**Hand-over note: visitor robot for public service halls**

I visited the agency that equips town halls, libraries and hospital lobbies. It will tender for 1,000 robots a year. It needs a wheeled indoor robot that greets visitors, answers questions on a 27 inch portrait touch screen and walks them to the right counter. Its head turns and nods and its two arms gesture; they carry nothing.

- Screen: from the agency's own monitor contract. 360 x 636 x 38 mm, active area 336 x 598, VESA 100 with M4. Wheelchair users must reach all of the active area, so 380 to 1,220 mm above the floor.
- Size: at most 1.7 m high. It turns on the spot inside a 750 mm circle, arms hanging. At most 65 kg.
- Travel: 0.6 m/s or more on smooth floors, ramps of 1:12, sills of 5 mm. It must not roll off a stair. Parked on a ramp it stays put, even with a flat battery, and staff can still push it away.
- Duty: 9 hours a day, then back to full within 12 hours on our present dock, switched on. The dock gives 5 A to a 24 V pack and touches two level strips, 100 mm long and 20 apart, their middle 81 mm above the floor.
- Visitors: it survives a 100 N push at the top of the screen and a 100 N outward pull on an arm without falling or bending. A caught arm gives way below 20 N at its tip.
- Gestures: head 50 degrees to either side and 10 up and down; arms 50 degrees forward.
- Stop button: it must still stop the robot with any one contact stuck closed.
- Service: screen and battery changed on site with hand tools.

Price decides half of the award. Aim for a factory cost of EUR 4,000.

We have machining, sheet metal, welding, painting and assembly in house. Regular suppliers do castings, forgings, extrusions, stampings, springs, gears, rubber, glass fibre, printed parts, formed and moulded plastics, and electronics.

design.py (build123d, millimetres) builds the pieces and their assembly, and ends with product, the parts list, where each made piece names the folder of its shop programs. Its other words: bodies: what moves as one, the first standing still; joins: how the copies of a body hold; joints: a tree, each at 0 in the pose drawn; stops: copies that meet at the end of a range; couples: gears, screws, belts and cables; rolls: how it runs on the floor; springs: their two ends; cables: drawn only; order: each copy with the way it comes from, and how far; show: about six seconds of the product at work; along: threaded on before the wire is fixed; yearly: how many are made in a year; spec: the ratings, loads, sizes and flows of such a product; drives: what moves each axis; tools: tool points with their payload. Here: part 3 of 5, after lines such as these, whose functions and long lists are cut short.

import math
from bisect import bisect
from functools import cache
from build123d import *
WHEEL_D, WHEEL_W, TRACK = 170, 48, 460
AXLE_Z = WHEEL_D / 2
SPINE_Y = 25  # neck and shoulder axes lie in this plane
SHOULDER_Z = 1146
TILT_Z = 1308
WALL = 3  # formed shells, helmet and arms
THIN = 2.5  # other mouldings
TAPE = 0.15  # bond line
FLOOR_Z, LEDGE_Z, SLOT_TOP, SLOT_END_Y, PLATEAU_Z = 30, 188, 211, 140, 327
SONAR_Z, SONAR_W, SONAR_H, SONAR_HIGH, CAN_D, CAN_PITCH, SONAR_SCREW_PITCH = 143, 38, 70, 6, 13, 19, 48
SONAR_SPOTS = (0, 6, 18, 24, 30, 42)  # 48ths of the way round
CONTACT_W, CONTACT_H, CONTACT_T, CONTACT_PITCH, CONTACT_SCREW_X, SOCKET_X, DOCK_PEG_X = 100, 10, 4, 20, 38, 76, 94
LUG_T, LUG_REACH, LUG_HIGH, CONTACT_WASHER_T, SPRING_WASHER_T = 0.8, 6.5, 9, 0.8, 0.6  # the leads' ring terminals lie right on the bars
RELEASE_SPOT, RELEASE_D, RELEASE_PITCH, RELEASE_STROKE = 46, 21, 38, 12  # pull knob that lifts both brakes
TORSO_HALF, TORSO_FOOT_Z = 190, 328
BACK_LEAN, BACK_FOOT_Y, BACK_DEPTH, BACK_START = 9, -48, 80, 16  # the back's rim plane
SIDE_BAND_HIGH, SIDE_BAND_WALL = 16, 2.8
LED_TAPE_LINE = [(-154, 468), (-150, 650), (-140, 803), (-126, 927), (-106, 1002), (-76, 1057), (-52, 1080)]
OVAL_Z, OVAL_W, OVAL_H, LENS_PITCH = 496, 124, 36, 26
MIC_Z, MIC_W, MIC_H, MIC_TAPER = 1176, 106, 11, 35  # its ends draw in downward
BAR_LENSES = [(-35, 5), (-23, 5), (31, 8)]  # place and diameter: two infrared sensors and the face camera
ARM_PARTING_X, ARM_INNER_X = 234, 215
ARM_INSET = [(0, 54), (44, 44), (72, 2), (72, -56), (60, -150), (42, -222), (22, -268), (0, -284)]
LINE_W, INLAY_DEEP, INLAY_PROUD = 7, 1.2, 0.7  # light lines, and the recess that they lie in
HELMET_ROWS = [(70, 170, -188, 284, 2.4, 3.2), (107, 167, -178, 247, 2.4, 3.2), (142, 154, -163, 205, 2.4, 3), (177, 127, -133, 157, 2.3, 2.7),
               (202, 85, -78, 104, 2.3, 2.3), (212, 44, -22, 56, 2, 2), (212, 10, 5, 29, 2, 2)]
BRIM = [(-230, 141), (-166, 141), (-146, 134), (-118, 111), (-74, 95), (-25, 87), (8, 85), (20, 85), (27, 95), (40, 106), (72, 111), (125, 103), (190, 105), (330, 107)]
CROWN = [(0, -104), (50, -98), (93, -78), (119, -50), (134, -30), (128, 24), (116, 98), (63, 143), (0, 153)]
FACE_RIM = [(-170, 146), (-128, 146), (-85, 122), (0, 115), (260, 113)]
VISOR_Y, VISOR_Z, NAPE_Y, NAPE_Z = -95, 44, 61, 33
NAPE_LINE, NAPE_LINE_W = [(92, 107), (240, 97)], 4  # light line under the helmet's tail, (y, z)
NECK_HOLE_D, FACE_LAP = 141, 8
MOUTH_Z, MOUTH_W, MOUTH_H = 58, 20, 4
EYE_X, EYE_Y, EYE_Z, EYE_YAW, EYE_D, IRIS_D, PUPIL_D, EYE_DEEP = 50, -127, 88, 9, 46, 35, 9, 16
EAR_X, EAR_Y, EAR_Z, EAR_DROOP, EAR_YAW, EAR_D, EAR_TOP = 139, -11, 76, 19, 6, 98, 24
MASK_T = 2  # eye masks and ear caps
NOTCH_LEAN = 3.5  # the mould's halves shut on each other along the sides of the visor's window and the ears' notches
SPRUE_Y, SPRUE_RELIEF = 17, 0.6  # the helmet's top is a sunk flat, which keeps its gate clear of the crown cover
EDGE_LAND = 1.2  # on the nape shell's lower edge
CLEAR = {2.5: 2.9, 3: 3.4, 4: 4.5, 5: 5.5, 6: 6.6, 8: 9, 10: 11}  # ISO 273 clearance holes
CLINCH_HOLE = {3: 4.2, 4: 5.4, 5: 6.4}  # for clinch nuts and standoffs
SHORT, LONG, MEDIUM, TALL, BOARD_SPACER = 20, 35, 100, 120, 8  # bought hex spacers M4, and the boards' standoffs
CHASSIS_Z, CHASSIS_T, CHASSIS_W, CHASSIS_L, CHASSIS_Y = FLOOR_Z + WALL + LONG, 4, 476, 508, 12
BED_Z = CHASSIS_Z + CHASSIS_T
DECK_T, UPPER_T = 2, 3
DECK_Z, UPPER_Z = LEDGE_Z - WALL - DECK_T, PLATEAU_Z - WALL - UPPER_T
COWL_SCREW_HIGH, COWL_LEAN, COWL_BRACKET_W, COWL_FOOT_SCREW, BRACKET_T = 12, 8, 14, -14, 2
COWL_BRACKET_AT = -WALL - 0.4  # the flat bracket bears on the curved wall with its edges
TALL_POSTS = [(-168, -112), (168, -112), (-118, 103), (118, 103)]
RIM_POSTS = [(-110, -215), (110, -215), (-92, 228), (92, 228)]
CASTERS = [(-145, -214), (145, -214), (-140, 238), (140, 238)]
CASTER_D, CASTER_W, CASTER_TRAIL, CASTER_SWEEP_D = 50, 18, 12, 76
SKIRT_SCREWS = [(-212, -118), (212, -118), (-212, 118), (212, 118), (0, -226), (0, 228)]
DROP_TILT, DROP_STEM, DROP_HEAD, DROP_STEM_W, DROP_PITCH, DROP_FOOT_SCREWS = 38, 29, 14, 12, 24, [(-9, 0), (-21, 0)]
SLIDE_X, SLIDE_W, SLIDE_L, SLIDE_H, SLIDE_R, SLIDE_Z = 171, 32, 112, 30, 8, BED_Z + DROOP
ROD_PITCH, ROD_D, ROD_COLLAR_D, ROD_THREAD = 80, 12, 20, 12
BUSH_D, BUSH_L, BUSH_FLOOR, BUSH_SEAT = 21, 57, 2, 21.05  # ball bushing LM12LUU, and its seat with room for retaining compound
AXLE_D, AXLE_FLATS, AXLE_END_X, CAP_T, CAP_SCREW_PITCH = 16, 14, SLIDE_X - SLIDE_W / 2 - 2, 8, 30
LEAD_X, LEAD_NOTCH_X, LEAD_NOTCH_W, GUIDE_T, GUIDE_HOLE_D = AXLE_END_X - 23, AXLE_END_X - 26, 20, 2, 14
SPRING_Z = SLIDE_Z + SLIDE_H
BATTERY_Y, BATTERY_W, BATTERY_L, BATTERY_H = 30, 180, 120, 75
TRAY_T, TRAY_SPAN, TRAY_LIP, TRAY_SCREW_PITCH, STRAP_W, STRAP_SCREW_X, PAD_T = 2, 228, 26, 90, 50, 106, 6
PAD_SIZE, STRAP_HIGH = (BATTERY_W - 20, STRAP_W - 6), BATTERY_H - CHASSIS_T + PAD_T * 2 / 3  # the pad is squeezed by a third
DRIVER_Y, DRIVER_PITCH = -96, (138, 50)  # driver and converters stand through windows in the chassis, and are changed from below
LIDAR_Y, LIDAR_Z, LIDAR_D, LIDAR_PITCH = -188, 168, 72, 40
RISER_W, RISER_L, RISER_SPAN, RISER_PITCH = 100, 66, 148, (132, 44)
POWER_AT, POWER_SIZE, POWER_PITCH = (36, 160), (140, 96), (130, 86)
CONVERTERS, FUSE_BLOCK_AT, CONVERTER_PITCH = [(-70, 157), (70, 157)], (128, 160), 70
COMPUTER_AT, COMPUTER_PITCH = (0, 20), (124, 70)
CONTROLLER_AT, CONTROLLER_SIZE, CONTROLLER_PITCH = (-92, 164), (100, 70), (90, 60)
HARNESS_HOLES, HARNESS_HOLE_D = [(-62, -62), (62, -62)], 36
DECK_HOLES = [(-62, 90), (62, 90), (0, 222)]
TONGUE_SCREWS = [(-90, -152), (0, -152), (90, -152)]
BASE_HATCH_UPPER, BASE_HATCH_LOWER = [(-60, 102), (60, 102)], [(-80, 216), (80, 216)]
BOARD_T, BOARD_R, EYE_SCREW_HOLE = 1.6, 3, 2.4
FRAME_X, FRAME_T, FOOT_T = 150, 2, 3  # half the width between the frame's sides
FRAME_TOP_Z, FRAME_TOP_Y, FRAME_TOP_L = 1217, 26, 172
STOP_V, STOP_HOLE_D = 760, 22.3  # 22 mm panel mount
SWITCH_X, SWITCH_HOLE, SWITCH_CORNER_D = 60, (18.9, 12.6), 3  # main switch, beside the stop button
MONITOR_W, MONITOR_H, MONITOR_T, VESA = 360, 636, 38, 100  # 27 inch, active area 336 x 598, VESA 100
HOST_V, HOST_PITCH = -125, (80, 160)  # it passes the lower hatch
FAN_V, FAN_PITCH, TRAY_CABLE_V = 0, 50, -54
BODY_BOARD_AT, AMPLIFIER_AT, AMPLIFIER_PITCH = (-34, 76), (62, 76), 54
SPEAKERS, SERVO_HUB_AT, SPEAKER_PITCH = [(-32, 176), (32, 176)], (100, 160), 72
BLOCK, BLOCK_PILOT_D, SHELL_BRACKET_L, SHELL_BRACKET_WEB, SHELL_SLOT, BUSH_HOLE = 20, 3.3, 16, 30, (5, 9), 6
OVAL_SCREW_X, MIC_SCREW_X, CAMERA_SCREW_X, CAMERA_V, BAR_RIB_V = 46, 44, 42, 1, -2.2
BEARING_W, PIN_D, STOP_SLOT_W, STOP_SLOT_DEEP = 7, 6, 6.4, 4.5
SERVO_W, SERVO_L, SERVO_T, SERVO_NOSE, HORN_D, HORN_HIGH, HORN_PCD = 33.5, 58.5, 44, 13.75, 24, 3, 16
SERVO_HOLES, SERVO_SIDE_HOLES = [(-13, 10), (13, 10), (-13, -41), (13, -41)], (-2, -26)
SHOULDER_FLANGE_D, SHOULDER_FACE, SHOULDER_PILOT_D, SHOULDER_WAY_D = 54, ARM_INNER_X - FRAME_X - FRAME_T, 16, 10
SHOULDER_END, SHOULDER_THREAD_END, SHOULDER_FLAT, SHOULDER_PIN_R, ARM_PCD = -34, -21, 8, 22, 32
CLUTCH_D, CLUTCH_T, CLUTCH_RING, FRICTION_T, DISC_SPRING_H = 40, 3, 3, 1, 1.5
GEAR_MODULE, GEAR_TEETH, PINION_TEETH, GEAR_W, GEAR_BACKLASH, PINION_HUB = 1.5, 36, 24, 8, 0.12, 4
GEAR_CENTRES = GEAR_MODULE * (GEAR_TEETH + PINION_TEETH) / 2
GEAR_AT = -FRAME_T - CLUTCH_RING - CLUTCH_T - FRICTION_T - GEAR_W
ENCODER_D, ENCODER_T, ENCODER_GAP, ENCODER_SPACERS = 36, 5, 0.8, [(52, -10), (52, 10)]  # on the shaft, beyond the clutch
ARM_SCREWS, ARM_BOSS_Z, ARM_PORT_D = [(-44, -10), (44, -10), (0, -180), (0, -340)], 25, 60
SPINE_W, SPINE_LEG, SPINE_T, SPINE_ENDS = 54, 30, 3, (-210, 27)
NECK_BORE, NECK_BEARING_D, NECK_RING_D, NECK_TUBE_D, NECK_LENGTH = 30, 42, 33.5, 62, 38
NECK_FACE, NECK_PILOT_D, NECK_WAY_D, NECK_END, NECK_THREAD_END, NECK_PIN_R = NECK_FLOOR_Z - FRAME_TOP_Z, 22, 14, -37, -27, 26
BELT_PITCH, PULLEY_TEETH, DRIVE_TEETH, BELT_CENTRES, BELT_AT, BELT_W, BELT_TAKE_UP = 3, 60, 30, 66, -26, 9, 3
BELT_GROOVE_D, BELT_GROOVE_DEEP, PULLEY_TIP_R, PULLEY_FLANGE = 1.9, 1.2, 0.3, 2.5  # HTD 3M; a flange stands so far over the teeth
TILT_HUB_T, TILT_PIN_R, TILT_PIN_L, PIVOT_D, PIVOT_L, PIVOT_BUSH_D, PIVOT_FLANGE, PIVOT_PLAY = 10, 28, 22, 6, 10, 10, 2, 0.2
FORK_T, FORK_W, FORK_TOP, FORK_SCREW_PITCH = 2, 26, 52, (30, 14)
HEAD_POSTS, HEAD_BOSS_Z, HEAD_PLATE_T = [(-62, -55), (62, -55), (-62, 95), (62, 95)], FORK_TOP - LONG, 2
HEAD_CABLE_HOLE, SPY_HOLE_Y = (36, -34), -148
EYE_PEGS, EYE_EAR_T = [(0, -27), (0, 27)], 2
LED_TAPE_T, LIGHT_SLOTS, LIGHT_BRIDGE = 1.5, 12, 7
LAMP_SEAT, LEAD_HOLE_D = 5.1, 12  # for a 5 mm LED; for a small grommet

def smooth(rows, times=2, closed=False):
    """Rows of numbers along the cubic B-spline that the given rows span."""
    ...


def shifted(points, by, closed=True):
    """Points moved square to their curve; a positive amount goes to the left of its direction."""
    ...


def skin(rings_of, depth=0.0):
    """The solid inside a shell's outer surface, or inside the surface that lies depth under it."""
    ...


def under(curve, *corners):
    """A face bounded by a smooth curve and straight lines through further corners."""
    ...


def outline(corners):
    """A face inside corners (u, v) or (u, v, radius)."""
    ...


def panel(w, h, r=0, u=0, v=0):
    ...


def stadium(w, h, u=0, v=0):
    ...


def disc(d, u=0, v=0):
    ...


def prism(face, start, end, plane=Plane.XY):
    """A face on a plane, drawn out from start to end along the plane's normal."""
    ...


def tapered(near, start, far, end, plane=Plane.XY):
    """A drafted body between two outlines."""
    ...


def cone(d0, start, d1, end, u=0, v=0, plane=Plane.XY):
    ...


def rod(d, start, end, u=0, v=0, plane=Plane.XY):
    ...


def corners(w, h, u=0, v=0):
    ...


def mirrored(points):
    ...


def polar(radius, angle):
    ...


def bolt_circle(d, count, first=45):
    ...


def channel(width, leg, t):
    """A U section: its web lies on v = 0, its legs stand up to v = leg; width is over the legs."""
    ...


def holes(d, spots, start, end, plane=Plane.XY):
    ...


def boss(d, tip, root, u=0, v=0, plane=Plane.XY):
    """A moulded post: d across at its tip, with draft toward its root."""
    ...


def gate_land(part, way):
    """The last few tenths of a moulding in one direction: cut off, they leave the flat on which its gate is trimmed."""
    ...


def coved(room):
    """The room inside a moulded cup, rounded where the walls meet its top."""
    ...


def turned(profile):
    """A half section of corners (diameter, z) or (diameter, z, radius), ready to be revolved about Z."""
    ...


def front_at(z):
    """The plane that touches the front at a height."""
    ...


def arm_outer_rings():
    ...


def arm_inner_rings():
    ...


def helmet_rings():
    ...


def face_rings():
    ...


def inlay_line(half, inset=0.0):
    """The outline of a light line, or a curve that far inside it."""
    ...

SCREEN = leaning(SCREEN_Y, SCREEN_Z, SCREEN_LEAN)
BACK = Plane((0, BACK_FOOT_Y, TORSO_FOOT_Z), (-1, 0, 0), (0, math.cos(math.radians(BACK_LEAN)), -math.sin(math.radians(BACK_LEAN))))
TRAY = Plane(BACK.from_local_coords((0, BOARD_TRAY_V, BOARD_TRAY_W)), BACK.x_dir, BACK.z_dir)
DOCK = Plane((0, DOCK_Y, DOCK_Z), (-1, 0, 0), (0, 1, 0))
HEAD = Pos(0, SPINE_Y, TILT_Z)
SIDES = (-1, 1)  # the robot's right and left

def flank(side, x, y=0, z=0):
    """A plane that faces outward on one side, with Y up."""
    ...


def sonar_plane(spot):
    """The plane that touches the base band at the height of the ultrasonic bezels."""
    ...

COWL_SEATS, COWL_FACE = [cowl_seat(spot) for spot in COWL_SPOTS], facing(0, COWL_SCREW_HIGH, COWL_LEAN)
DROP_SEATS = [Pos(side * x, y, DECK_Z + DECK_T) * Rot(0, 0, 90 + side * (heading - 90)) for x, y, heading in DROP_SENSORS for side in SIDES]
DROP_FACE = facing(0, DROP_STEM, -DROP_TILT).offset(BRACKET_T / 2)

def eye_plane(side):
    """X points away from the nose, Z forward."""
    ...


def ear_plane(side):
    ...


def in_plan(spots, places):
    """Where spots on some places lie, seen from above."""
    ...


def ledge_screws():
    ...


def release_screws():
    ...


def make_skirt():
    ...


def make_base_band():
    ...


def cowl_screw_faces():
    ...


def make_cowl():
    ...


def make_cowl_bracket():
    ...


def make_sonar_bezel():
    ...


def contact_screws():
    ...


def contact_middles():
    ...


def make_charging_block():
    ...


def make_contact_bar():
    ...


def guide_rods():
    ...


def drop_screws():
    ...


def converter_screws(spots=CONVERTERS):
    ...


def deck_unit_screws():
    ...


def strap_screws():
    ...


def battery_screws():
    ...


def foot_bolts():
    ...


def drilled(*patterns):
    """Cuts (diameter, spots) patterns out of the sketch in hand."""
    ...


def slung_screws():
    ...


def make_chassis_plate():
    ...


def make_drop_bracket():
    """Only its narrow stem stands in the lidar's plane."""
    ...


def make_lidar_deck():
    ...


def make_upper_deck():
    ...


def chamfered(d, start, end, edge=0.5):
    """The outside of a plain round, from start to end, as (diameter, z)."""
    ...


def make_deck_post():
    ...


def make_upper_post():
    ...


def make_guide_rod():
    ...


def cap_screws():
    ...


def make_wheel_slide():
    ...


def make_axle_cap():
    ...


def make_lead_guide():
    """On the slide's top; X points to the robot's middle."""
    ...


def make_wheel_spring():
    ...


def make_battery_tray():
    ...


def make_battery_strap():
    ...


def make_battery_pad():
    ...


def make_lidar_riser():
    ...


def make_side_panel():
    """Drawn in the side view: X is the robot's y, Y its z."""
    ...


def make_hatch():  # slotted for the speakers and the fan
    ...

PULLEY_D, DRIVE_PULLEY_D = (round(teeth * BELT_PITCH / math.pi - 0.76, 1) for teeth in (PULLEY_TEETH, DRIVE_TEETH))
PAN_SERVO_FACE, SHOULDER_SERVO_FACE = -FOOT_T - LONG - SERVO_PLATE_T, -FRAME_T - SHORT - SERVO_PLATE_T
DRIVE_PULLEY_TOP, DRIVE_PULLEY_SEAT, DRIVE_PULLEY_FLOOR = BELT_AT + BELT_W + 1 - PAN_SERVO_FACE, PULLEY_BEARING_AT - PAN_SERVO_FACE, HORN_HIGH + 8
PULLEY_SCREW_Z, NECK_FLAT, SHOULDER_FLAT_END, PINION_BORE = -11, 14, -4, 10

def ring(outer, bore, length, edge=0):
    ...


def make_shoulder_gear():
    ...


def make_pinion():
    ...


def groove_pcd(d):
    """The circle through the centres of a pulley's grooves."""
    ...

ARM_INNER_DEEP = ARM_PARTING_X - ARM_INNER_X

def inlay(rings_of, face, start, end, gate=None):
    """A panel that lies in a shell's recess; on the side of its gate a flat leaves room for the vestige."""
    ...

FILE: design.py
def light_slots(half):
    """The slots through which an LED tape shines into a light line, with bridges between them."""
    line = inlay_line(half, LINE_W / 2).outer_wire()
    spots = [(k + 0.5) / LIGHT_SLOTS for k in range(LIGHT_SLOTS)]
    bridges = [Plane(line @ u, line % u).location * panel(LIGHT_BRIDGE, 2 * LINE_W) for u in spots]
    return (inlay_line(half, 1.5) - inlay_line(half, LINE_W - 1.5) - bridges).faces()


def make_arm_inner():
    """Z runs from the parting toward the torso."""
    with BuildPart() as part:
        add(skin(arm_inner_rings))
        add(prism(panel(300, 700, 0, 0, -180), TAPE, 30), mode=Mode.INTERSECT)
        add(skin(arm_inner_rings, WALL), mode=Mode.SUBTRACT)
        add([boss(11.4, -ARM_BOSS_Z, ARM_INNER_DEEP - 1, u, v) for u, v in ARM_SCREWS])  # screw wells
        add([boss(7.4, THIN - ARM_BOSS_Z, ARM_INNER_DEEP + 1, u, v) for u, v in ARM_SCREWS] + holes(3.9, ARM_SCREWS, -ARM_BOSS_Z, 0), mode=Mode.SUBTRACT)
        add(holes(CLEAR[4], bolt_circle(ARM_PCD, 4), 0, 30) + [rod(SHOULDER_PILOT_D + 0.2, 0, 30)], mode=Mode.SUBTRACT)
        add(gate_land(part.part, (1, 0, 0)), mode=Mode.SUBTRACT)
    return part.part


def make_arm_outer():
    bosses = [boss(7, ARM_BOSS_Z, 50, u, v) for u, v in ARM_SCREWS]
    with BuildPart() as part:
        add(skin(arm_outer_rings))
        add(prism(panel(300, 700, 0, 0, -180), TAPE, 60), mode=Mode.INTERSECT)
        add(prism(inlay_line(ARM_INSET, -0.3), 20, 60) - skin(arm_outer_rings, INLAY_DEEP), mode=Mode.SUBTRACT)
        add(skin(arm_outer_rings, WALL) - bosses, mode=Mode.SUBTRACT)
        add([boss(2.6, ARM_BOSS_Z + 12.5, ARM_BOSS_Z, u, v) for u, v in ARM_SCREWS] + [rod(ARM_PORT_D, 20, 60)], mode=Mode.SUBTRACT)
        add([prism(slot, 20, 60) for slot in light_slots(ARM_INSET)], mode=Mode.SUBTRACT)
        add(gate_land(part.part, (1, 0, 0)), mode=Mode.SUBTRACT)
    return part.part


def make_arm_light():
    return inlay(arm_outer_rings, inlay_line(ARM_INSET) - inlay_line(ARM_INSET, LINE_W), 20, 60)


def make_arm_cover():  # closes the port for the flange screws
    return inlay(arm_outer_rings, inlay_line(ARM_INSET, LINE_W + 0.2), 20, 60, gate=(1, 0, 0))


def make_arm_spine():  # carries a hand's pull from the blade to the shaft
    with BuildPart() as part:
        add(prism(channel(SPINE_W, SPINE_LEG, SPINE_T), -SPINE_ENDS[1], -SPINE_ENDS[0], Plane.XZ))
        add([rod(SHOULDER_PILOT_D, 0, SPINE_T), rod(13.4, 0, SPINE_T, *ARM_SCREWS[2])] + holes(CLEAR[4], bolt_circle(ARM_PCD, 4), 0, SPINE_T), mode=Mode.SUBTRACT)
    return part.part


# ---------------------------------------------------------------- head
HELMET_SEAT_Z = FORK_TOP + HEAD_PLATE_T + TALL
SPRUE_Z = HELMET_ROWS[-1][0] - INLAY_DEEP - SPRUE_RELIEF


def under_brim(shift=0.0):
    return prism(under([(y, z + shift) for y, z in smooth(BRIM)], (BRIM[-1][0], 0), (BRIM[0][0], 0)), -260, 260, Plane.YZ)


def over_face(shift=0.0):
    return prism(under([(y, z + shift) for y, z in smooth(FACE_RIM)], (FACE_RIM[-1][0], 260), (FACE_RIM[0][0], 260)), -260, 260, Plane.YZ)


def visor_window(grown=0.0):
    side = lambda z: (VISOR_Y + grown + (z - EYE_Z) * math.tan(math.radians(NOTCH_LEAN)), z)
    return prism(outline([(*side(VISOR_Z - grown), 12 + grown), side(200), (-200, 200), (-200, VISOR_Z - grown)]), -200, 200, Plane.YZ)


def nape_window(grown=0.0):
    return prism(outline([(NAPE_Y - grown + 3, NAPE_Z - grown, 10 + grown), (NAPE_Y - grown - 9, 200), (300, 200), (300, NAPE_Z + 44 - grown)]), -200, 200, Plane.YZ)


def ear_shape(d, top=EAR_TOP):
    lean = math.radians(NOTCH_LEAN)
    low, high = (d / 2 / math.cos(lean) + v * math.tan(lean) for v in (-d / 2, top))
    return outline([(-high, top, min(3, d / 30)), (-low, -d / 2, d / 2), (low, -d / 2, d / 2), (high, top, min(3, d / 30))])


def ear_notches(grown=0.0):
    return [prism(ear_shape(EAR_D + 0.7 + 2 * grown, 90), -32, 14, ear_plane(side)) for side in SIDES]


def over_sprue_flat(depth=0.0):
    """All that lies over the helmet's flat top, or over a level so deep under it."""
    return prism(panel(400, 400), SPRUE_Z - depth, SPRUE_Z + 10)


def make_helmet():
    bosses = [boss(12, HELMET_SEAT_Z, 215, u, v) for u, v in HEAD_POSTS] + [over_sprue_flat(WALL - INLAY_DEEP)]
    with BuildPart() as part:
        add(skin(helmet_rings))
        add(under_brim(), mode=Mode.SUBTRACT)
        add(prism(inlay_line(CROWN, -0.3), 150, 230) - skin(helmet_rings, INLAY_DEEP), mode=Mode.SUBTRACT)
        add(skin(helmet_rings, WALL) - bosses, mode=Mode.SUBTRACT)
        add([boss(8.2, HELMET_SEAT_Z + THIN, 220, u, v) for u, v in HEAD_POSTS] + holes(CLEAR[4], HEAD_POSTS, 150, 190), mode=Mode.SUBTRACT)
        add([prism(slot, 150, 230) for slot in light_slots(CROWN)] + [over_sprue_flat()], mode=Mode.SUBTRACT)
        add(rod(4, 142, 200, 0, SPY_HOLE_Y), mode=Mode.SUBTRACT)
    return part.part


def make_crown_light():
    return inlay(helmet_rings, inlay_line(CROWN) - inlay_line(CROWN, LINE_W), 150, 230)


def make_crown_cover():  # hides the helmet's screws
    return inlay(helmet_rings, inlay_line(CROWN, LINE_W + 0.2), 150, 230, gate=(0, 1, 0))


def make_face_shell():
    with BuildPart() as part:
        add(skin(face_rings))
        add(over_face(), mode=Mode.SUBTRACT)
        add(skin(face_rings, THIN) - [boss(9, HEAD_BOSS_Z, -20, u, v) for u, v in HEAD_POSTS], mode=Mode.SUBTRACT)
        add([visor_window(), nape_window(), *ear_notches(), rod(NECK_HOLE_D, -20, 10)], mode=Mode.SUBTRACT)
        add([rod(5, HEAD_BOSS_Z, HEAD_BOSS_Z - (11 if v > 0 else 20), u, v) for u, v in HEAD_POSTS], mode=Mode.SUBTRACT)  # for heat-set inserts
        add(gate_land(part.part, (1, 0, 0)), mode=Mode.SUBTRACT)
    return part.part


def lining(window):
    """A panel that is taped behind a window of the face shell."""
    with BuildPart() as part:
        add(skin(face_rings, THIN + TAPE))
        add(window - over_face(), mode=Mode.INTERSECT)
        add(skin(face_rings, 2 * THIN + TAPE), mode=Mode.SUBTRACT)
    return part.part


def make_visor():
    with BuildPart() as part:
        add(lining(visor_window(FACE_LAP)))
        posts = [boss(4, EYE_EAR_T - EYE_DEEP, 0, u, v, eye_plane(side)) + boss(2, -EYE_DEEP, EYE_EAR_T - EYE_DEEP, u, v, eye_plane(side)) for side in SIDES for u, v in EYE_PEGS]
        add([post & skin(face_rings, THIN + 1) for post in posts])  # they set each eye's depth and turn
        add([rod(EYE_D + 0.4, -20, 10, plane=eye_plane(side)) for side in SIDES], mode=Mode.SUBTRACT)
        add(prism(stadium(MOUTH_W, MOUTH_H, 0, MOUTH_Z), 100, 140, Plane.XZ), mode=Mode.SUBTRACT)
        add(gate_land(part.part, (0, 0, 1)), mode=Mode.SUBTRACT)
    return part.part

def make_nape_shell():
    window = nape_window(FACE_LAP)
    sill = Plane(window.faces().filter_by(lambda face: face.normal_at().Z < -0.9)[0]).offset(-EDGE_LAND)
    mouth = (skin(face_rings, 2 * THIN + TAPE) & (sill.location * panel(800, 800))).face()
    with BuildPart() as part:
        add(lining(window))
        add(Solid.extrude(Pos(0, 0, -THIN) * mouth, (0, 0, 2 * THIN)), mode=Mode.SUBTRACT)  # blunts the lower edge
        add(gate_land(part.part, (0, 1, 0)), mode=Mode.SUBTRACT)
    return part.part


EYE_FRONT = Plane((0, 0, 0), (math.cos(math.radians(EYE_YAW)), 0, -math.sin(math.radians(EYE_YAW))), (math.sin(math.radians(EYE_YAW)), 0, math.cos(math.radians(EYE_YAW))))
EYE_SCREWS = [(0, -12), (0, 12)]


def make_eye_lens():
    ahead = lambda w: prism(panel(80, 80), w, 30, EYE_FRONT)
    with BuildPart() as part:
        add(cone(EYE_D - 0.2, 6, EYE_D + 0.3, -EYE_DEEP))
        add(prism(stadium(7, 2 * EYE_PEGS[1][1] + 7) - [disc(2.3, *peg) for peg in EYE_PEGS], -EYE_DEEP, EYE_EAR_T - EYE_DEEP))  # ears for the visor's pegs
        add([ahead(0), (rod(IRIS_D, -10, 10) - rod(PUPIL_D, -10, 10)) & ahead(-2)], mode=Mode.SUBTRACT)
        add(coved(cone(EYE_D - 4.4, 6, EYE_D - 3.9, -EYE_DEEP) - ahead(-4)) - [boss(4.6, -EYE_DEEP, 0, u, v) for u, v in EYE_SCREWS], mode=Mode.SUBTRACT)
        add([boss(1.55, -4.5, -EYE_DEEP, u, v) for u, v in EYE_SCREWS], mode=Mode.SUBTRACT)
    return part.part


def make_eye_mask():
    return ring(IRIS_D - 1.2, PUPIL_D + 0.8, MASK_T)


EAR_RIM, EAR_DEEP = 8, 22


def make_ear_light():
    with BuildPart() as part:
        add(tapered(ear_shape(EAR_D), 0, ear_shape(EAR_D + 0.6, EAR_TOP + 0.3), -EAR_DEEP))
        add(prism(ear_shape(EAR_D - 2 * EAR_RIM, EAR_TOP - 3), -2, 0), mode=Mode.SUBTRACT)
        add(coved(tapered(ear_shape(EAR_D - 5, EAR_TOP - 2.5), -4, ear_shape(EAR_D - 4.4, EAR_TOP - 2.2), -EAR_DEEP)), mode=Mode.SUBTRACT)
        add(boss(8.4, -13, -4, 0, -20))  # lamp socket
        add(rod(LAMP_SEAT, -13, -4, 0, -20), mode=Mode.SUBTRACT)
    return part.part


def make_ear_cap():  # masks the lamp
    with BuildPart() as part:
        extrude(ear_shape(EAR_D - 2 * EAR_RIM - 0.5, EAR_TOP - 3.25), MASK_T, dir=(0, 0, 1))
    return part.part


# ---------------------------------------------------------------- circuit boards
def bare_board(size, pitch):
    with BuildPart() as part:
        with BuildSketch():
            RectangleRounded(*size, BOARD_R)
            drilled((3.2, corners(*pitch)))
        extrude(amount=BOARD_T)
    return part.part


def make_power_board():
    return bare_board(POWER_SIZE, POWER_PITCH)


def make_controller_board():
    return bare_board(CONTROLLER_SIZE, CONTROLLER_PITCH)


def make_eye_board():
    with BuildPart() as part:
        with BuildSketch():
            Circle(EYE_D / 2)
            drilled((EYE_SCREW_HOLE, EYE_SCREWS))
        extrude(amount=BOARD_T)
    return part.part


# ---------------------------------------------------------------- standard parts
SCREWS = {name: standard for standard, names in {
    "ISO4762 M2.5x6": ["Pinion screw"],
    "ISO4762 M2.5x12": ["Pulley screw"],
    "ISO4762 M2.5x16": ["Fork screw"],
    "ISO4762 M3x5": ["Terminal screw"],
    "ISO4762 M3x12": ["Bracket screw"],
    "ISO4762 M3x20": ["Fan screw"],
    "ISO4762 M4x12": ["Arm flange screw"],
    "ISO4762 M5x12": ["Rod foot screw", "Housing screw"],
    "ISO4762 M6x16": ["Post foot screw"],
    "ISO4762 M6x25": ["Axle screw"],
    "ISO4762 M8x16": ["Frame bolt"],
    "ISO7380 M2.5x6": ["Servo screw", "Tilt servo screw"],
    "ISO7380 M3x6": ["Drop sensor screw", "Drop bracket screw", "Lidar screw", "Board screw", "Contact screw", "Audio screw", "Head plate screw"],
    "ISO7380 M3x8": ["Yoke screw"],
    "ISO7380 M3x10": ["Ledge screw"],
    "ISO7380 M4x6": ["Chassis screw", "Driver screw", "Strap screw", "Battery screw", "Computer screw", "Servo plate screw", "Encoder screw"],
    "ISO7380 M4x8": ["Skirt screw", "Release screw", "Base hatch screw", "Tray screw", "Back screw", "Apron screw", "Pad screw", "Helmet screw"],
    "ISO7380 M4x10": ["Cowl screw", "Screen screw", "Hub cover screw", "Hatch screw"],
    "ISO7380 M5x10": ["Rod top screw", "Carrier screw", "Stud screw"],
    "ISO7380 M6x10": ["Guide screw"],
    "ISO7380 M6x12": ["Deck screw", "Upper deck screw"],
    "TAPPING 2.2x6.5": ["Sonar screw", "Camera screw", "Eye screw"],
    "TAPPING 3.5x13": ["Arm screw"],
    "TAPPING 4.2x16": ["Block screw", "Panel screw"],
}.items() for name in names}
HEADS = {"ISO4762": {2.5: (4.5, 2.5), 3: (5.5, 3), 4: (7, 4), 5: (8.5, 5), 6: (10, 6), 8: (13, 8)},
         "ISO7380": {2.5: (4.7, 1.4), 3: (5.7, 1.65), 4: (7.6, 2.2), 5: (9.5, 2.75), 6: (10.5, 3.3)},
         "TAPPING": {2.2: (4.2, 1.83), 3.5: (6.6, 2.9), 4.2: (8, 3.49)}}
PITCH = {2.5: 0.45, 3: 0.5, 4: 0.7, 5: 0.8, 6: 1, 8: 1.25, 10: 1.5}
SPACER_STUD, SPACER_THREAD = 6, 7
FLANGE = 2  # mounting flanges of bought units


def unit(bodies, hollows=()):
    with BuildPart() as part:
        add(bodies)
        if hollows:
            add(hollows, mode=Mode.SUBTRACT)
    return part.part


def hexagon(across):
    return outline([polar(across / math.sqrt(3), 60 * k) for k in range(6)])


def round_part(profile):
    return Solid.revolve(turned(profile), 360, Axis.Z)


@cache
def standard_screw(standard):
    kind, size = standard.split()
    d, length = map(float, size.lstrip("M").split("x"))
    across, high = HEADS[kind][d]
    head = {"ISO4762": [(across, 0.9 * high), (0.9 * across, high)], "ISO7380": [(across, 0.15 * high), (0.8 * across, 0.65 * high), (0.45 * across, high)],
            "TAPPING": [(across, 0.55 * high), (0.68 * across, high)]}[kind]
    tip = [(0.2 * d, -length), (d, 0.8 * d - length)] if kind == "TAPPING" else [(0.77 * d, -length), (d, 0.12 * d - length)]
    return unit(round_part([(0, -length), *tip, (d, 0), (across, 0), *head, (0, high)]), prism(hexagon(0.35 * across), 0.45 * high, high))


def screw(name):
    return standard_screw(SCREWS[name])


def nut(d, across, high):
    return unit(prism(hexagon(across), 0, high), rod(d, 0, high))


def nylon_nut():
    return unit([prism(hexagon(16), 0, 8.4), cone(15, 8.4, 12.8, 11.4)], rod(10, 0, 12))


@cache
def clinch_nut(d):
    across, high = {3: (6.3, 1.5), 4: (7.9, 2), 5: (8.7, 2)}[d]
    return unit([rod(CLINCH_HOLE[d], -0.9, 0), rod(across, 0, high)], rod(d, -1, high))


def standoff():
    return ring(CLINCH_HOLE[3], 3, DECK_T + BOARD_SPACER)


def threaded_bush():
    return unit([rod(BUSH_HOLE - 0.2, -WALL, 0), rod(10, 0, 2)], rod(4, -WALL, 2))


def slide_bush():
    return ring(BUSH_D, ROD_D + 0.02, BUSH_L, 0.3)


def pivot_bush():
    """Its bore is 6 H7 once it is pressed in."""
    return unit([rod(PIVOT_BUSH_D + 0.04, -4, 0), rod(14, 0, PIVOT_FLANGE)], rod(PIVOT_D + 0.02, -4, PIVOT_FLANGE))


def pivot_screw():
    return unit([rod(5, -PIVOT_L - 9.5, 0), rod(PIVOT_D - 0.03, -PIVOT_L, 0), rod(10, 0, 4.5)], prism(hexagon(3), 2, 4.5))


def dowel(length):
    return unit(round_part([(0, 0), *chamfered(PIN_D, 0, length), (0, length)]))


def weld_nut():
    return unit(prism(panel(14, 14), 0, 6.5), rod(8, 0, 6.5))


def lock_nut(d, across, high):
    return unit(rod(across, 0, high), [rod(d, 0, high)] + [prism(panel(4, 4, 0, u, v), 0, high) for u, v in bolt_circle(across, 4, 0)])


@cache
def spacer(d, length):
    """Its stud points down from z = 0."""
    return unit([prism(hexagon({3: 5.5, 4: 7}[d]), 0, length), rod(d, -SPACER_STUD, 0)], rod(d, length - min(SPACER_THREAD, length - 2), length))


def disc_spring():
    high = DISC_SPRING_H
    return unit(round_part([(20.4, 0), (24, 0), (CLUTCH_D, high - 1), (CLUTCH_D, high), (CLUTCH_D - 4, high), (20.4, 1)]))


def insert():
    return unit(rod(5, -8, 0), rod(4, -8, 0))


def lamp():
    return unit([round_part([(0, 0), (5.8, 0), (5.8, 1), (5, 1), (5, 6.1), (3.6, 7.9), (0, 8.6)]), *(prism(panel(0.5, 0.5, 0, s * 1.25), -4, 0) for s in SIDES)])


def rocker_switch():
    return unit([prism(panel(19, 12.7), -11, 0), prism(panel(21, 15), 0, 2), prism(outline([(-8.3, 2), (8.3, 2), (8.3, 5.1), (-8.3, 3.1)]), -5, 5, Plane.XZ),
                 *(prism(panel(0.8, 4.8, 0, s * 3.5), -17.1, -11) for s in SIDES)])


def ring_terminal():
    return unit([rod(7, 0, LUG_T), prism(panel(LUG_REACH, 3, 0, LUG_REACH / 2), 0, LUG_T), rod(3.6, 0, LUG_HIGH, LUG_REACH)], rod(3.2, 0, LUG_T))


def dock_receiver():
    return unit([round_part([(0, 0), (10, 0), (10, 1), (6, 2), (0, 2)]), rod(8, -13, 0)])


def charging_socket():
    return unit([rod(10, 0, 2), rod(8, -8, 0), rod(6.5, -13, -8)], rod(5.6, -7, 2) - rod(2, -7, 1))


def grommet(sheet, d=HARNESS_HOLE_D, bore=HARNESS_HOLE_D - 8, lip=2):
    rim = d + 2 * lip
    return unit(round_part([(bore, -lip), (rim - 1, -lip), (rim, 0), (d, 0), (d, sheet), (rim, sheet), (rim - 1, sheet + lip), (bore, sheet + lip)]))


def cable_bush(d, sheet, below):
    return unit(round_part([(d - 2, -below), (d, -below), (d, sheet), (d + 3, sheet), (d + 2, sheet + 1), (d - 1, sheet + 1), (d - 2, sheet + 0.5)]))


# ---------------------------------------------------------------- bought units
RIM_D, BRAKE_D, BRAKE_END, CASTER_STEM = 140, 64, 42, 20
LEVER_R, LEVER_AT, LEVER_W, SHEATH_STOP, BOWDEN_D, BOWDEN_PITCH, RELEASE_L, PLUNGER_L = 52, -33, 8, 28, 4, 10, 50, 38
LIDAR_H, SERVO_THREAD, STOP_STROKE = 41, 5, 4
DRIVER_SIZE, CONVERTER_SIZE, COMPUTER_SIZE, AMPLIFIER_SIZE, SPEAKER_SIZE, FAN_T = (124, 90, 31), (46, 56, 24), (110, 90, 38), (40, 44, 16), (56, 60, 26), 15
FUSE_BLOCK_SIZE, SERVO_HUB_SIZE = (34, 56, 30), (32, 60, 14)
SONAR_BACK, DEPTH_CAMERA_BACK, SENSOR_BACK = -WALL - 0.5, -8, -9


def wheel_stator():
    """Z points outward from the wheel's middle."""
    end = AXLE_END_X - TRACK / 2
    flats = [prism(panel(20, 4, 0, 0, s * (AXLE_FLATS / 2 + 2)), end, end + SLIDE_W + 4) for s in SIDES]
    return unit([rod(AXLE_D, end, WHEEL_W / 2), rod(RIM_D - 22, -13, 13)], flats)


def wheel_rotor():
    half = WHEEL_W / 2
    return unit(round_part([(AXLE_D + 0.1, -half), (RIM_D, -half), (RIM_D, half), (AXLE_D + 0.1, half), (AXLE_D + 0.1, 13.1), (34, 13.1), (34, 18),
                            (RIM_D - 21, 18), (RIM_D - 21, -18), (34, -18), (34, -13.1), (AXLE_D + 0.1, -13.1)]))


def wheel_brake():
    """Keyed to the axle on the wheel's inner side; its springs press on the rotor until the coil is fed or the lever is pulled. It has a stop for a sheath on either side."""
    face, stops = -WHEEL_W / 2 - 0.2, mirrored([(SHEATH_STOP, LEVER_R)])
    drum = round_part([(0, -BRAKE_END), *chamfered(BRAKE_D, -BRAKE_END, face, 1), (0, face)])
    plate = outline([(-14, 20), (14, 20), (SHEATH_STOP + 2, LEVER_R - 6), (SHEATH_STOP + 2, LEVER_R + 6), (-SHEATH_STOP - 2, LEVER_R + 6), (-SHEATH_STOP - 2, LEVER_R - 6)])
    return unit([drum, prism(plate, -BRAKE_END, 2 - BRAKE_END), *(prism(panel(4, 12, 0, *spot), -BRAKE_END, LEVER_AT + 5) for spot in stops)],
                [rod(AXLE_D, -BRAKE_END, 0), prism(disc(BRAKE_D + 2) - disc(50), LEVER_AT - 1.55, LEVER_AT + 1.55), rod(BOWDEN_D + 0.2, -40, 40, LEVER_R, LEVER_AT, Plane.YZ)])


def brake_lever():
    """Turned either way, its ball ramps lift the brake; the brake's springs bring it back."""
    return unit([rod(BRAKE_D - 2, LEVER_AT - 1.5, LEVER_AT + 1.5), prism(stadium(LEVER_W, LEVER_R, 0, LEVER_R / 2 + 7), LEVER_AT - 1.5, LEVER_AT + 1.5)], rod(50.1, -BRAKE_END, 0))


def release_housing():
    """The band's face lies on z = 0."""
    return unit([prism(stadium(RELEASE_D + 5, RELEASE_PITCH + 12), 0, FLANGE), rod(RELEASE_D, -RELEASE_L, 0)],
                [rod(8.1, -PLUNGER_L, FLANGE), rod(16.2, -PLUNGER_L, 6 + RELEASE_STROKE - PLUNGER_L), *holes(BOWDEN_D + 0.2, mirrored([(BOWDEN_PITCH / 2, 0)]), -RELEASE_L, -PLUNGER_L),
                 *holes(CLEAR[4], release_screws(), 0, FLANGE)])


def release_knob():
    return unit(round_part([(0, -PLUNGER_L), (16, -PLUNGER_L), (16, 6 - PLUNGER_L), (8, 6 - PLUNGER_L), (8, 7), (27, 9), (28, 10.5), (26, 12), (0, 12.5)]))


def tyre():
    section = outline([(RIM_D / 2, -WHEEL_W / 2), (WHEEL_D / 2, -WHEEL_W / 2, 10), (WHEEL_D / 2, WHEEL_W / 2, 10), (RIM_D / 2, WHEEL_W / 2)])
    return unit(Solid.revolve(Plane.XZ.location * section, 360, Axis.Z))


def caster_stem():
    return unit([rod(16, 52, 54), rod(10, 54, CHASSIS_Z + CASTER_STEM), rod(34, 59, 63), prism(hexagon(19), 63, CHASSIS_Z)])


def caster_fork():
    cheek, half = outline([(-13, 55), (CASTER_TRAIL - 6, CASTER_D / 2 - 7, 5), (CASTER_TRAIL + 8, CASTER_D / 2 - 7, 5), (13, 55)]), CASTER_W / 2 + 1.5
    return unit([rod(38, 54.05, 58.95), *(prism(cheek, s * half, s * (half + 2), Plane.YZ) for s in SIDES), rod(6, -half - 4, half + 4, CASTER_TRAIL, CASTER_D / 2, Plane.YZ)], rod(10.1, 54, 59))


def caster_wheel():
    half, hub = CASTER_W / 2, CASTER_W / 2 + 1.4
    section = outline([(3.05, -hub), (8, -hub), (8, -half), (CASTER_D / 2, -half, 6), (CASTER_D / 2, half, 6), (8, half), (8, hub), (3.05, hub)])
    return unit(Solid.revolve(Plane.XZ.location * section, 360, Axis.Z))


def boxed(size, screws, d):
    """A cased unit on a mounting flange."""
    w, l, h = size
    reach = [max(size[k], 2 * max(p[k] for p in screws) + 2.5 * d) for k in (0, 1)]
    return unit([prism(panel(*reach, 2), 0, FLANGE), prism(panel(w, l, 2), 0, h)], holes(CLEAR[d], screws, 0, FLANGE))


def speaker():
    return unit(boxed(SPEAKER_SIZE, [(0, s * SPEAKER_PITCH / 2) for s in SIDES], 3), cone(20, SPEAKER_SIZE[2] - 6, 46, SPEAKER_SIZE[2]))


def battery():
    return unit(prism(panel(BATTERY_W, BATTERY_L, 6), 0, BATTERY_H))


def drop_sensor():
    return unit(boxed((16, 14, 14), mirrored([(DROP_PITCH / 2, 0)]), 3), holes(5, mirrored([(3.5, 0)]), 13, 14))


def lidar():
    return unit(round_part([(0, 0), (LIDAR_D, 0), (LIDAR_D, 22), (LIDAR_D - 6, 23), (LIDAR_D - 8, LIDAR_H - 2), (LIDAR_D - 12, LIDAR_H), (0, LIDAR_H)]),
                holes(3, corners(LIDAR_PITCH, LIDAR_PITCH), 0, 6))


def sensor_board(size, screws, case, lenses):
    """A sensor on its board, whose front lies on z = 0: its case stands behind, its lenses before it."""
    return unit([prism(panel(*size, 1), -BOARD_T, 0), prism(panel(*case[:2], 1), -case[2], 0), *lenses], holes(2.4, screws, -BOARD_T, 0))


def sonar():
    return sensor_board((20, 56), [(0, s * SONAR_SCREW_PITCH / 2) for s in SIDES], (16, 36, 6), holes(CAN_D, [(0, s * CAN_PITCH / 2) for s in SIDES], 0, SONAR_HIGH - SONAR_BACK - 0.5))


def depth_camera():
    return sensor_board((100, 16), mirrored([(OVAL_SCREW_X, 0)]), (80, 22, 20), holes(10.6, [(k * LENS_PITCH, 0) for k in (-1, 0, 1)], 0, 1.5 - DEPTH_CAMERA_BACK))


def microphones():
    return sensor_board((104, 12), mirrored([(MIC_SCREW_X, 0)]), (30, 10, 5), holes(6, mirrored([(12, 0), (36, 0)]), 0, -2.2 - SENSOR_BACK))


def face_camera():
    return sensor_board((90, 10), mirrored([(CAMERA_SCREW_X, 0)]), (30, 8, 4), [rod(d, 0, -0.3 - SENSOR_BACK, u) for u, d in BAR_LENSES])


def monitor():
    """The glass lies on z = 0."""
    return unit([prism(panel(MONITOR_W, MONITOR_H, 3), -16, 0), prism(panel(290, 560, 8), -MONITOR_T, -16)], holes(4, corners(VESA, VESA), -MONITOR_T, 10 - MONITOR_T))


def host():
    fins = [prism(panel(2, 44, 0, u), 4, 16) for u in range(-20, 21, 5)]
    sockets = [prism(panel(10, 110, 0, s * 40), BOARD_T, 16) for s in SIDES] + [prism(panel(60, 10, 0, 0, s * HOST_PITCH[1] / 2), BOARD_T, 10) for s in SIDES]
    return unit([prism(panel(HOST_PITCH[0] + 10, HOST_PITCH[1] + 10, 3), 0, BOARD_T), prism(panel(42, 44), BOARD_T, 4), *fins, *sockets], holes(3.2, corners(*HOST_PITCH), 0, BOARD_T))


def fan():
    struts = [prism(panel(*size), 0, 2) for size in ((58, 3), (3, 58))]
    return unit([prism(panel(60, 60, 4), 0, FAN_T) - rod(57, 0, FAN_T), rod(26, 0, FAN_T - 1), *struts], holes(CLEAR[3], corners(FAN_PITCH, FAN_PITCH), 0, FAN_T))


def stop_switch():
    """The panel's face lies on z = 0."""
    return unit([rod(30, 0, 6), rod(22, -14, 0), prism(panel(17, 12), -30, -14)], [rod(12.1, -8, 6), rod(16.2, -8, 1)])


def stop_button():
    return unit([round_part([(0, 6 + STOP_STROKE), (38, 6 + STOP_STROKE), (40, 13), (38, 17), (24, 20), (0, 21)]), rod(12, -1, 6 + STOP_STROKE), rod(16, -2, 1)])


def led_tape():
    line = smooth(LED_TAPE_LINE)
    edges = [Edge.make_spline([Vector(p) for p in shifted(line, by, False)]) for by in (-4, 4)]
    return unit(prism(Face(Wire(edges + [Edge.make_line(edges[0] @ end, edges[1] @ end) for end in (0, 1)])), 0, LED_TAPE_T))


def led_loop(rings_of, half, start, end):
    """An LED tape that is laid under a shell's light line; its ends lie at the line's +Y end."""
    strip = inlay_line(half, 0.5) - inlay_line(half, LINE_W - 0.5) - panel(4, 200, 0, 10, 100)
    return unit(skin(rings_of, WALL + TAPE) & prism(strip.face(), start, end), skin(rings_of, WALL + TAPE + LED_TAPE_T))


def nape_light():
    edges = [[(y, z + s * NAPE_LINE_W / 2) for y, z in NAPE_LINE] for s in SIDES]
    return unit(skin(face_rings) & prism(outline(edges[0] + edges[1][::-1]), -200, 200, Plane.YZ), skin(face_rings, THIN))


def servo_case():
    """The output's face lies on z = 0."""
    side_holes = [rod(2.5, s * SERVO_W / 2, s * (SERVO_W / 2 - SERVO_THREAD), v, -SERVO_T / 2, Plane.YZ) for s in SIDES for v in SERVO_SIDE_HOLES]
    bore = [rod(HORN_D + 0.2, -3, 0), rod(8.1, -SERVO_T, 0), rod(HORN_D + 0.2, -SERVO_T, 3 - SERVO_T)]
    return unit(prism(panel(SERVO_W, SERVO_L, 3, 0, SERVO_NOSE - SERVO_L / 2), -SERVO_T, 0), bore + side_holes + holes(2.5, SERVO_HOLES, -SERVO_THREAD, 0))


def servo_output():
    """Horn and idler."""
    idler, spots = -SERVO_T - HORN_HIGH, bolt_circle(HORN_PCD, 4)
    return unit([rod(HORN_D, -2.95, HORN_HIGH), rod(8, -SERVO_T, 0), rod(HORN_D, idler, 2.95 - SERVO_T)],
                holes(2.5, spots, HORN_HIGH - SERVO_THREAD, HORN_HIGH) + holes(2.5, spots, idler, idler + SERVO_THREAD))


def encoder_head():
    """On its spacers; +X points away from the shaft, and the sensor faces the ring."""
    foot, gap = -FRAME_T - LONG, ENCODER_AT - ENCODER_T - ENCODER_GAP
    return unit([prism(panel(48, 30, 2, 35), foot - BOARD_T, foot), prism(panel(6, 6, 0, 15), foot, gap), prism(panel(6, 10, 0, 32), foot - 7, foot)],
                holes(CLEAR[4], ENCODER_SPACERS, foot - BOARD_T, foot))


def toothed(d, teeth, start):
    """A flanged HTD 3M rim for the belt that starts at a height."""
    grooves, flange = holes(BELT_GROOVE_D, bolt_circle(groove_pcd(d), teeth), start - 0.5, start + BELT_W + 1), d + 2 * PULLEY_FLANGE
    return [rod(d, start - 0.5, start + BELT_W + 1) - grooves, rod(flange, start - 1, start - 0.5), rod(flange, start + BELT_W + 1, start + BELT_W + 2)]


def neck_pulley():
    return unit([*toothed(PULLEY_D, PULLEY_TEETH, BELT_AT), rod(44, BELT_AT + BELT_W + 2, -7), rod(NECK_RING_D, -7, -FOOT_T)],
                [rod(NECK_BORE + 0.03, NECK_END, 0), rod(4, -23, 0, 0, PULLEY_SCREW_Z, Plane.XZ)])


def neck_belt():
    def run(grown):
        big, small = PULLEY_D / 2 + grown, DRIVE_PULLEY_D / 2 + grown
        lean = math.degrees(math.asin((big - small) / BELT_CENTRES))
        a, b = Vector(polar(big, -lean)), Vector(polar(small, -lean)) - Vector(0, BELT_CENTRES)
        c, d = Vector(-b.X, b.Y), Vector(-a.X, a.Y)
        return Face(Wire([Edge.make_line(a, b), Edge.make_three_point_arc(b, (0, -BELT_CENTRES - small), c), Edge.make_line(c, d), Edge.make_three_point_arc(d, (0, big), a)]))
    return unit(prism(run(1.3) - run(0), 0, BELT_W))


# ---------------------------------------------------------------- places
OVER = Rot(180, 0, 0)
SLUNG_Z, DECK_TOP, UPPER_TOP = CHASSIS_Z - FLANGE, DECK_Z + DECK_T, UPPER_Z + UPPER_T
SONARS = [sonar_plane(spot).location for spot in SONAR_SPOTS]
WHEELS = [flank(side, TRACK / 2, 0, AXLE_Z).location for side in SIDES]
GUIDES = [Pos(side * SLIDE_X, 0, SPRING_Z) * Rot(0, 0, 90 + side * 90) for side in SIDES]
SHOULDERS = [flank(side, FRAME_X + FRAME_T, SPINE_Y, SHOULDER_Z).location for side in SIDES]
HUBS = [flank(side, TORSO_HALF + SIDE_BAND_HIGH, SPINE_Y, SHOULDER_Z).location for side in SIDES]
ARMS = [flank(side, ARM_PARTING_X, SPINE_Y, SHOULDER_Z).location for side in SIDES]
INWARD = Rot(0, 180, 0)
NECK = Pos(0, SPINE_Y, FRAME_TOP_Z)
SERVOS = [p * Pos(0, -GEAR_CENTRES, SHOULDER_SERVO_FACE) for p in SHOULDERS] + [NECK * Pos(0, -BELT_CENTRES, PAN_SERVO_FACE)]
TILT_SERVO = Plane((SERVO_T / 2, SPINE_Y, TILT_Z), (0, -1, 0), (1, 0, 0)).location
PINIONS = [p * Rot(0, 0, 180 / PINION_TEETH) for p in SERVOS[:2]]
STEADIES = [p * Pos(0, 0, HORN_HIGH + PINION_HUB + GEAR_W - BEARING_W) for p in PINIONS] + [SERVOS[2] * Pos(0, 0, DRIVE_PULLEY_SEAT)]
CARRIER = SCREEN.location * Pos(0, 0, -MONITOR_T) * INWARD
OVAL, MIC = front_at(OVAL_Z).location * Pos(0, 0, TAPE), front_at(MIC_Z).location
STOP = BACK.location * Pos(0, STOP_V, BACK_DEPTH)
EYES, EARS = ([HEAD * plane(side).location for side in SIDES] for plane in (eye_plane, ear_plane))
MAIN_SWITCH, RELEASE = STOP * Pos(SWITCH_X, 0), sonar_plane(RELEASE_SPOT).location
DROPS = [seat * DROP_FACE.location for seat in DROP_SEATS]
ENCODERS = [p * Rot(0, 0, 90 - side * 90) for p, side in zip(SHOULDERS, SIDES)]
BOARDS = [(Pos(*POWER_AT, DECK_TOP), POWER_PITCH), (Pos(*CONTROLLER_AT, DECK_TOP), CONTROLLER_PITCH),
          (TRAY.location * Pos(*BODY_BOARD_AT), CONTROLLER_PITCH), (TRAY.location * Pos(0, HOST_V), HOST_PITCH)]
POWER, BASE_BOARD, BODY_BOARD, HOST = (place * Pos(0, 0, BOARD_SPACER) for place, _ in BOARDS)
CLUTCH_AT = (GEAR_AT + GEAR_W + FRICTION_T, GEAR_AT - FRICTION_T - CLUTCH_T)
SHOULDER_NUT_AT = CLUTCH_AT[1] - DISC_SPRING_H
ENCODER_AT = SHOULDER_NUT_AT - 6  # the ring is the clutch nut's counter nut
MIDDLE = [(0, 0)]


def at(spots, height, *places, over=False):
    """Spots (u, v) at a height, on each of some places or on the floor; over turns the copies upside down."""
    return [place * Pos(u, v, height) * (OVER if over else Location()) for place in places or [Location()] for u, v in spots]


def flanks(x, spots, inward=False):
    """Spots (y, z) on both sides of the robot."""
    return [flank(side, x, y, z).location * (OVER if inward else Location()) for side in SIDES for y, z in spots]


def side_sheet(x, t):
    """A sheet that is drawn in the side view, on the right and on the left."""
    return [Plane.YZ.offset(-x - t).location, Plane.YZ.offset(x).location]


if __name__ == "__main__":
    arm_inner, arm_outer, arm_light, arm_cover = make_arm_inner(), make_arm_outer(), make_arm_light(), make_arm_cover()
    arm_tape = led_loop(arm_outer_rings, ARM_INSET, 20, 60)
    gear, pinion, sonar_bezel, side_panel, hatch = make_shoulder_gear(), make_pinion(), make_sonar_bezel(), make_side_panel(), make_hatch()
    assembly = Compound(children=[
        Pos(0, 0, CHASSIS_Z) * make_chassis_plate(),  # Chassis plate-1
        *[p * caster_stem() for p in at(CASTERS, 0)],  # Caster stem
        *[p * caster_fork() for p in at(CASTERS, 0)],  # Caster fork
        *[p * Pos(0, CASTER_TRAIL, CASTER_D / 2) * Rot(0, 90, 0) * caster_wheel() for p in at(CASTERS, 0)],  # Caster wheel
        *[p * ring(20, 10.5, 2) for p in at(CASTERS, BED_Z)],  # Caster washer
        *[p * nylon_nut() for p in at(CASTERS, BED_Z + 2)],  # Caster nut
        *[p * spacer(4, LONG) for p in at(SKIRT_SCREWS, CHASSIS_Z, over=True)],  # Skirt spacer
        *[p * make_deck_post() for p in at(TALL_POSTS + RIM_POSTS, BED_Z)],  # Deck post
        *[p * screw("Post foot screw") for p in at(TALL_POSTS + RIM_POSTS, CHASSIS_Z, over=True)],  # Post foot screw
        *[p * make_wheel_slide() for p in at(mirrored([(SLIDE_X, 0)]), SLIDE_Z)],  # Wheel slide
        *[p * slide_bush() for p in at(guide_rods(), SLIDE_Z + BUSH_FLOOR)],  # Slide bush
        *[p * make_guide_rod() for p in at(guide_rods(), BED_Z)],  # Guide rod
        *[p * screw("Rod foot screw") for p in at(guide_rods(), CHASSIS_Z, over=True)],  # Rod foot screw
        *[p * screw("Rod top screw") for p in at(guide_rods(), DECK_TOP)],  # Rod top screw
        *[p * make_wheel_spring() for p in at(guide_rods(), SPRING_Z)],  # Wheel spring
        *[p * wheel_stator() for p in WHEELS],  # Wheel stator
        *[p * wheel_rotor() for p in WHEELS],  # Wheel rotor
        *[p * wheel_brake() for p in WHEELS],  # Wheel brake
        *[p * brake_lever() for p in WHEELS],  # Brake lever
        *[p * tyre() for p in WHEELS],  # Tyre
        *[p * make_axle_cap() for p in at(mirrored([(SLIDE_X, 0)]), AXLE_Z - AXLE_FLATS / 2 - CAP_T)],  # Axle cap
        *[p * screw("Axle screw") for p in at([(side * SLIDE_X, y) for side in SIDES for _, y in cap_screws()], AXLE_Z - AXLE_FLATS / 2 - CAP_T, over=True)],  # Axle screw
        *[p * make_lead_guide() for p in GUIDES],  # Lead guide
        *[p * screw("Guide screw") for p in at(cap_screws(), GUIDE_T, *GUIDES)],  # Guide screw
        *[p * grommet(GUIDE_T, GUIDE_HOLE_D, 10, 1) for p in at(mirrored([(LEAD_X, 0)]), SPRING_Z)],  # Lead grommet
        Pos(0, BATTERY_Y, BED_Z) * make_battery_strap(),  # Battery strap-1
        Pos(0, BATTERY_Y, BED_Z + STRAP_HIGH - PAD_T) * make_battery_pad(),  # Battery pad-1
        *[p * screw("Strap screw") for p in at(strap_screws(), BED_Z + TRAY_T)],  # Strap screw
        Pos(0, BATTERY_Y, CHASSIS_Z) * battery(),  # Battery-1
        Pos(0, BATTERY_Y, CHASSIS_Z - TRAY_T) * make_battery_tray(),  # Battery tray-1
        *[p * screw("Battery screw") for p in at(battery_screws(), CHASSIS_Z - TRAY_T, over=True)],  # Battery screw
        Pos(0, DRIVER_Y, SLUNG_Z) * boxed(DRIVER_SIZE, corners(*DRIVER_PITCH), 4),  # Motor driver-1

        *[p * boxed(CONVERTER_SIZE, converter_screws(MIDDLE), 4) for p in at(CONVERTERS, SLUNG_Z)],  # Converter
        *[p * screw("Driver screw") for p in at(slung_screws(), SLUNG_Z, over=True)],  # Driver screw
        Pos(0, LIDAR_Y, BED_Z) * make_lidar_riser(),  # Lidar riser-1
        Pos(0, LIDAR_Y, LIDAR_Z) * lidar(),  # Lidar-1
        *[p * screw("Lidar screw") for p in at(corners(LIDAR_PITCH, LIDAR_PITCH, 0, LIDAR_Y), LIDAR_Z - FRAME_T, over=True)],  # Lidar screw
        *[p * screw("Chassis screw") for p in at(corners(*RISER_PITCH, 0, LIDAR_Y), BED_Z + FRAME_T)],  # Chassis screw
        *[p * standoff() for place, pitch in BOARDS for p in at(corners(*pitch), -DECK_T, place)],  # Board standoff
        *[p * screw("Board screw") for place, pitch in BOARDS for p in at(corners(*pitch), BOARD_SPACER + BOARD_T, place)],  # Board screw
        POWER * make_power_board(),  # Power board-1
        *[p * make_controller_board() for p in (BASE_BOARD, BODY_BOARD)],  # Controller board
        Pos(0, 0, DECK_Z) * make_lidar_deck(),  # Lidar deck-1
        *[p * clinch_nut(3) for p in at(ledge_screws() + in_plan(DROP_FOOT_SCREWS, DROP_SEATS), DECK_Z, over=True)],  # Ledge nut
        *[p * clinch_nut(4) for p in at(deck_unit_screws() + BASE_HATCH_LOWER, DECK_Z, over=True)],  # Deck nut
        *[p * screw("Deck screw") for p in at(RIM_POSTS, DECK_TOP)],  # Deck screw
        *[p * grommet(DECK_T) for p in at(HARNESS_HOLES + DECK_HOLES, DECK_Z)],  # Deck grommet
        Pos(*COMPUTER_AT, DECK_TOP) * boxed(COMPUTER_SIZE, corners(*COMPUTER_PITCH), 4),  # Navigation computer-1
        Pos(*FUSE_BLOCK_AT, DECK_TOP) * boxed(FUSE_BLOCK_SIZE, converter_screws(MIDDLE), 4),  # Fuse block-1
        *[p * screw("Computer screw") for p in at(deck_unit_screws(), DECK_TOP + FLANGE)],  # Computer screw
        *[p * make_upper_post() for p in at(TALL_POSTS, DECK_TOP)],  # Upper post
        Pos(0, 0, UPPER_Z) * make_upper_deck(),  # Upper deck-1
        *[p * weld_nut() for p in at(foot_bolts(), UPPER_Z, over=True)],  # Weld nut
        *[p * clinch_nut(4) for p in at(TONGUE_SCREWS + BASE_HATCH_UPPER, UPPER_Z, over=True)],  # Upper deck nut
        *[p * screw("Upper deck screw") for p in at(TALL_POSTS, UPPER_TOP)],  # Upper deck screw
        Location() * make_skirt(),  # Skirt-1
        *[p * screw("Skirt screw") for p in at(SKIRT_SCREWS, FLOOR_Z, over=True)],  # Skirt screw
        Location() * make_base_band(),  # Base band-1
        *[p * make_cowl_bracket() for p in COWL_SEATS],  # Cowl bracket
        *[face.offset(COWL_BRACKET_AT - BRACKET_T).location * OVER * clinch_nut(4) for face in cowl_screw_faces()],  # Cowl nut
        *[p * screw("Ledge screw") for p in at(ledge_screws()[:-2], LEDGE_Z) + at(ledge_screws()[-2:], LEDGE_Z + BRACKET_T)],  # Ledge screw
        *[p * make_drop_bracket() for p in DROP_SEATS],  # Drop bracket
        *[p * screw("Drop bracket screw") for p in at(DROP_FOOT_SCREWS, BRACKET_T, *DROP_SEATS)],  # Drop bracket screw
        *[p * drop_sensor() for p in at([(0, DROP_HEAD)], 0, *DROPS)],  # Drop sensor
        *[p * screw("Drop sensor screw") for p in at(drop_screws(), FLANGE, *DROPS)],  # Drop sensor screw
        *[p * sonar_bezel for p in SONARS],  # Sonar bezel
        *[p * sonar() for p in at(MIDDLE, SONAR_BACK, *SONARS)],  # Ultrasonic sensor
        *[p * screw("Sonar screw") for p in at([(0, s * SONAR_SCREW_PITCH / 2) for s in SIDES], SONAR_BACK - BOARD_T, *SONARS, over=True)],  # Sonar screw
        DOCK.location * make_charging_block(),  # Charging block-1
        *[p * make_contact_bar() for p in at(contact_middles(), 0, DOCK.location)],  # Contact bar
        *[p * ring(9, 3.2, CONTACT_WASHER_T) for p in at(contact_screws(), -2, DOCK.location, over=True)],  # Contact washer
        *[p * screw("Contact screw") for p in at(contact_screws(), -2 - CONTACT_WASHER_T, DOCK.location, over=True)],  # Contact screw
        *[p * ring_terminal() for p in at(contact_middles(), 0, DOCK.location, over=True)],  # Ring terminal
        *[p * ring(7, 3.2, SPRING_WASHER_T) for p in at(contact_middles(), -LUG_T, DOCK.location, over=True)],  # Terminal washer
        *[p * screw("Terminal screw") for p in at(contact_middles(), -LUG_T - SPRING_WASHER_T, DOCK.location, over=True)],  # Terminal screw
        DOCK.location * Pos(-SOCKET_X, 0) * dock_receiver(),  # Dock receiver-1
        DOCK.location * Pos(SOCKET_X, 0) * charging_socket(),  # Charging socket-1
        *[p * nut(8, 13, 4) for p in at(mirrored([(SOCKET_X, 0)]), -2, DOCK.location, over=True)],  # Socket nut
        *[p * threaded_bush() for p in at(release_screws(), -WALL, RELEASE, over=True)],  # Release bush
        RELEASE * release_housing(),  # Release housing-1
        RELEASE * release_knob(),  # Release knob-1
        *[p * screw("Release screw") for p in at(release_screws(), FLANGE, RELEASE)],  # Release screw
        Location() * make_cowl(),  # Cowl-1
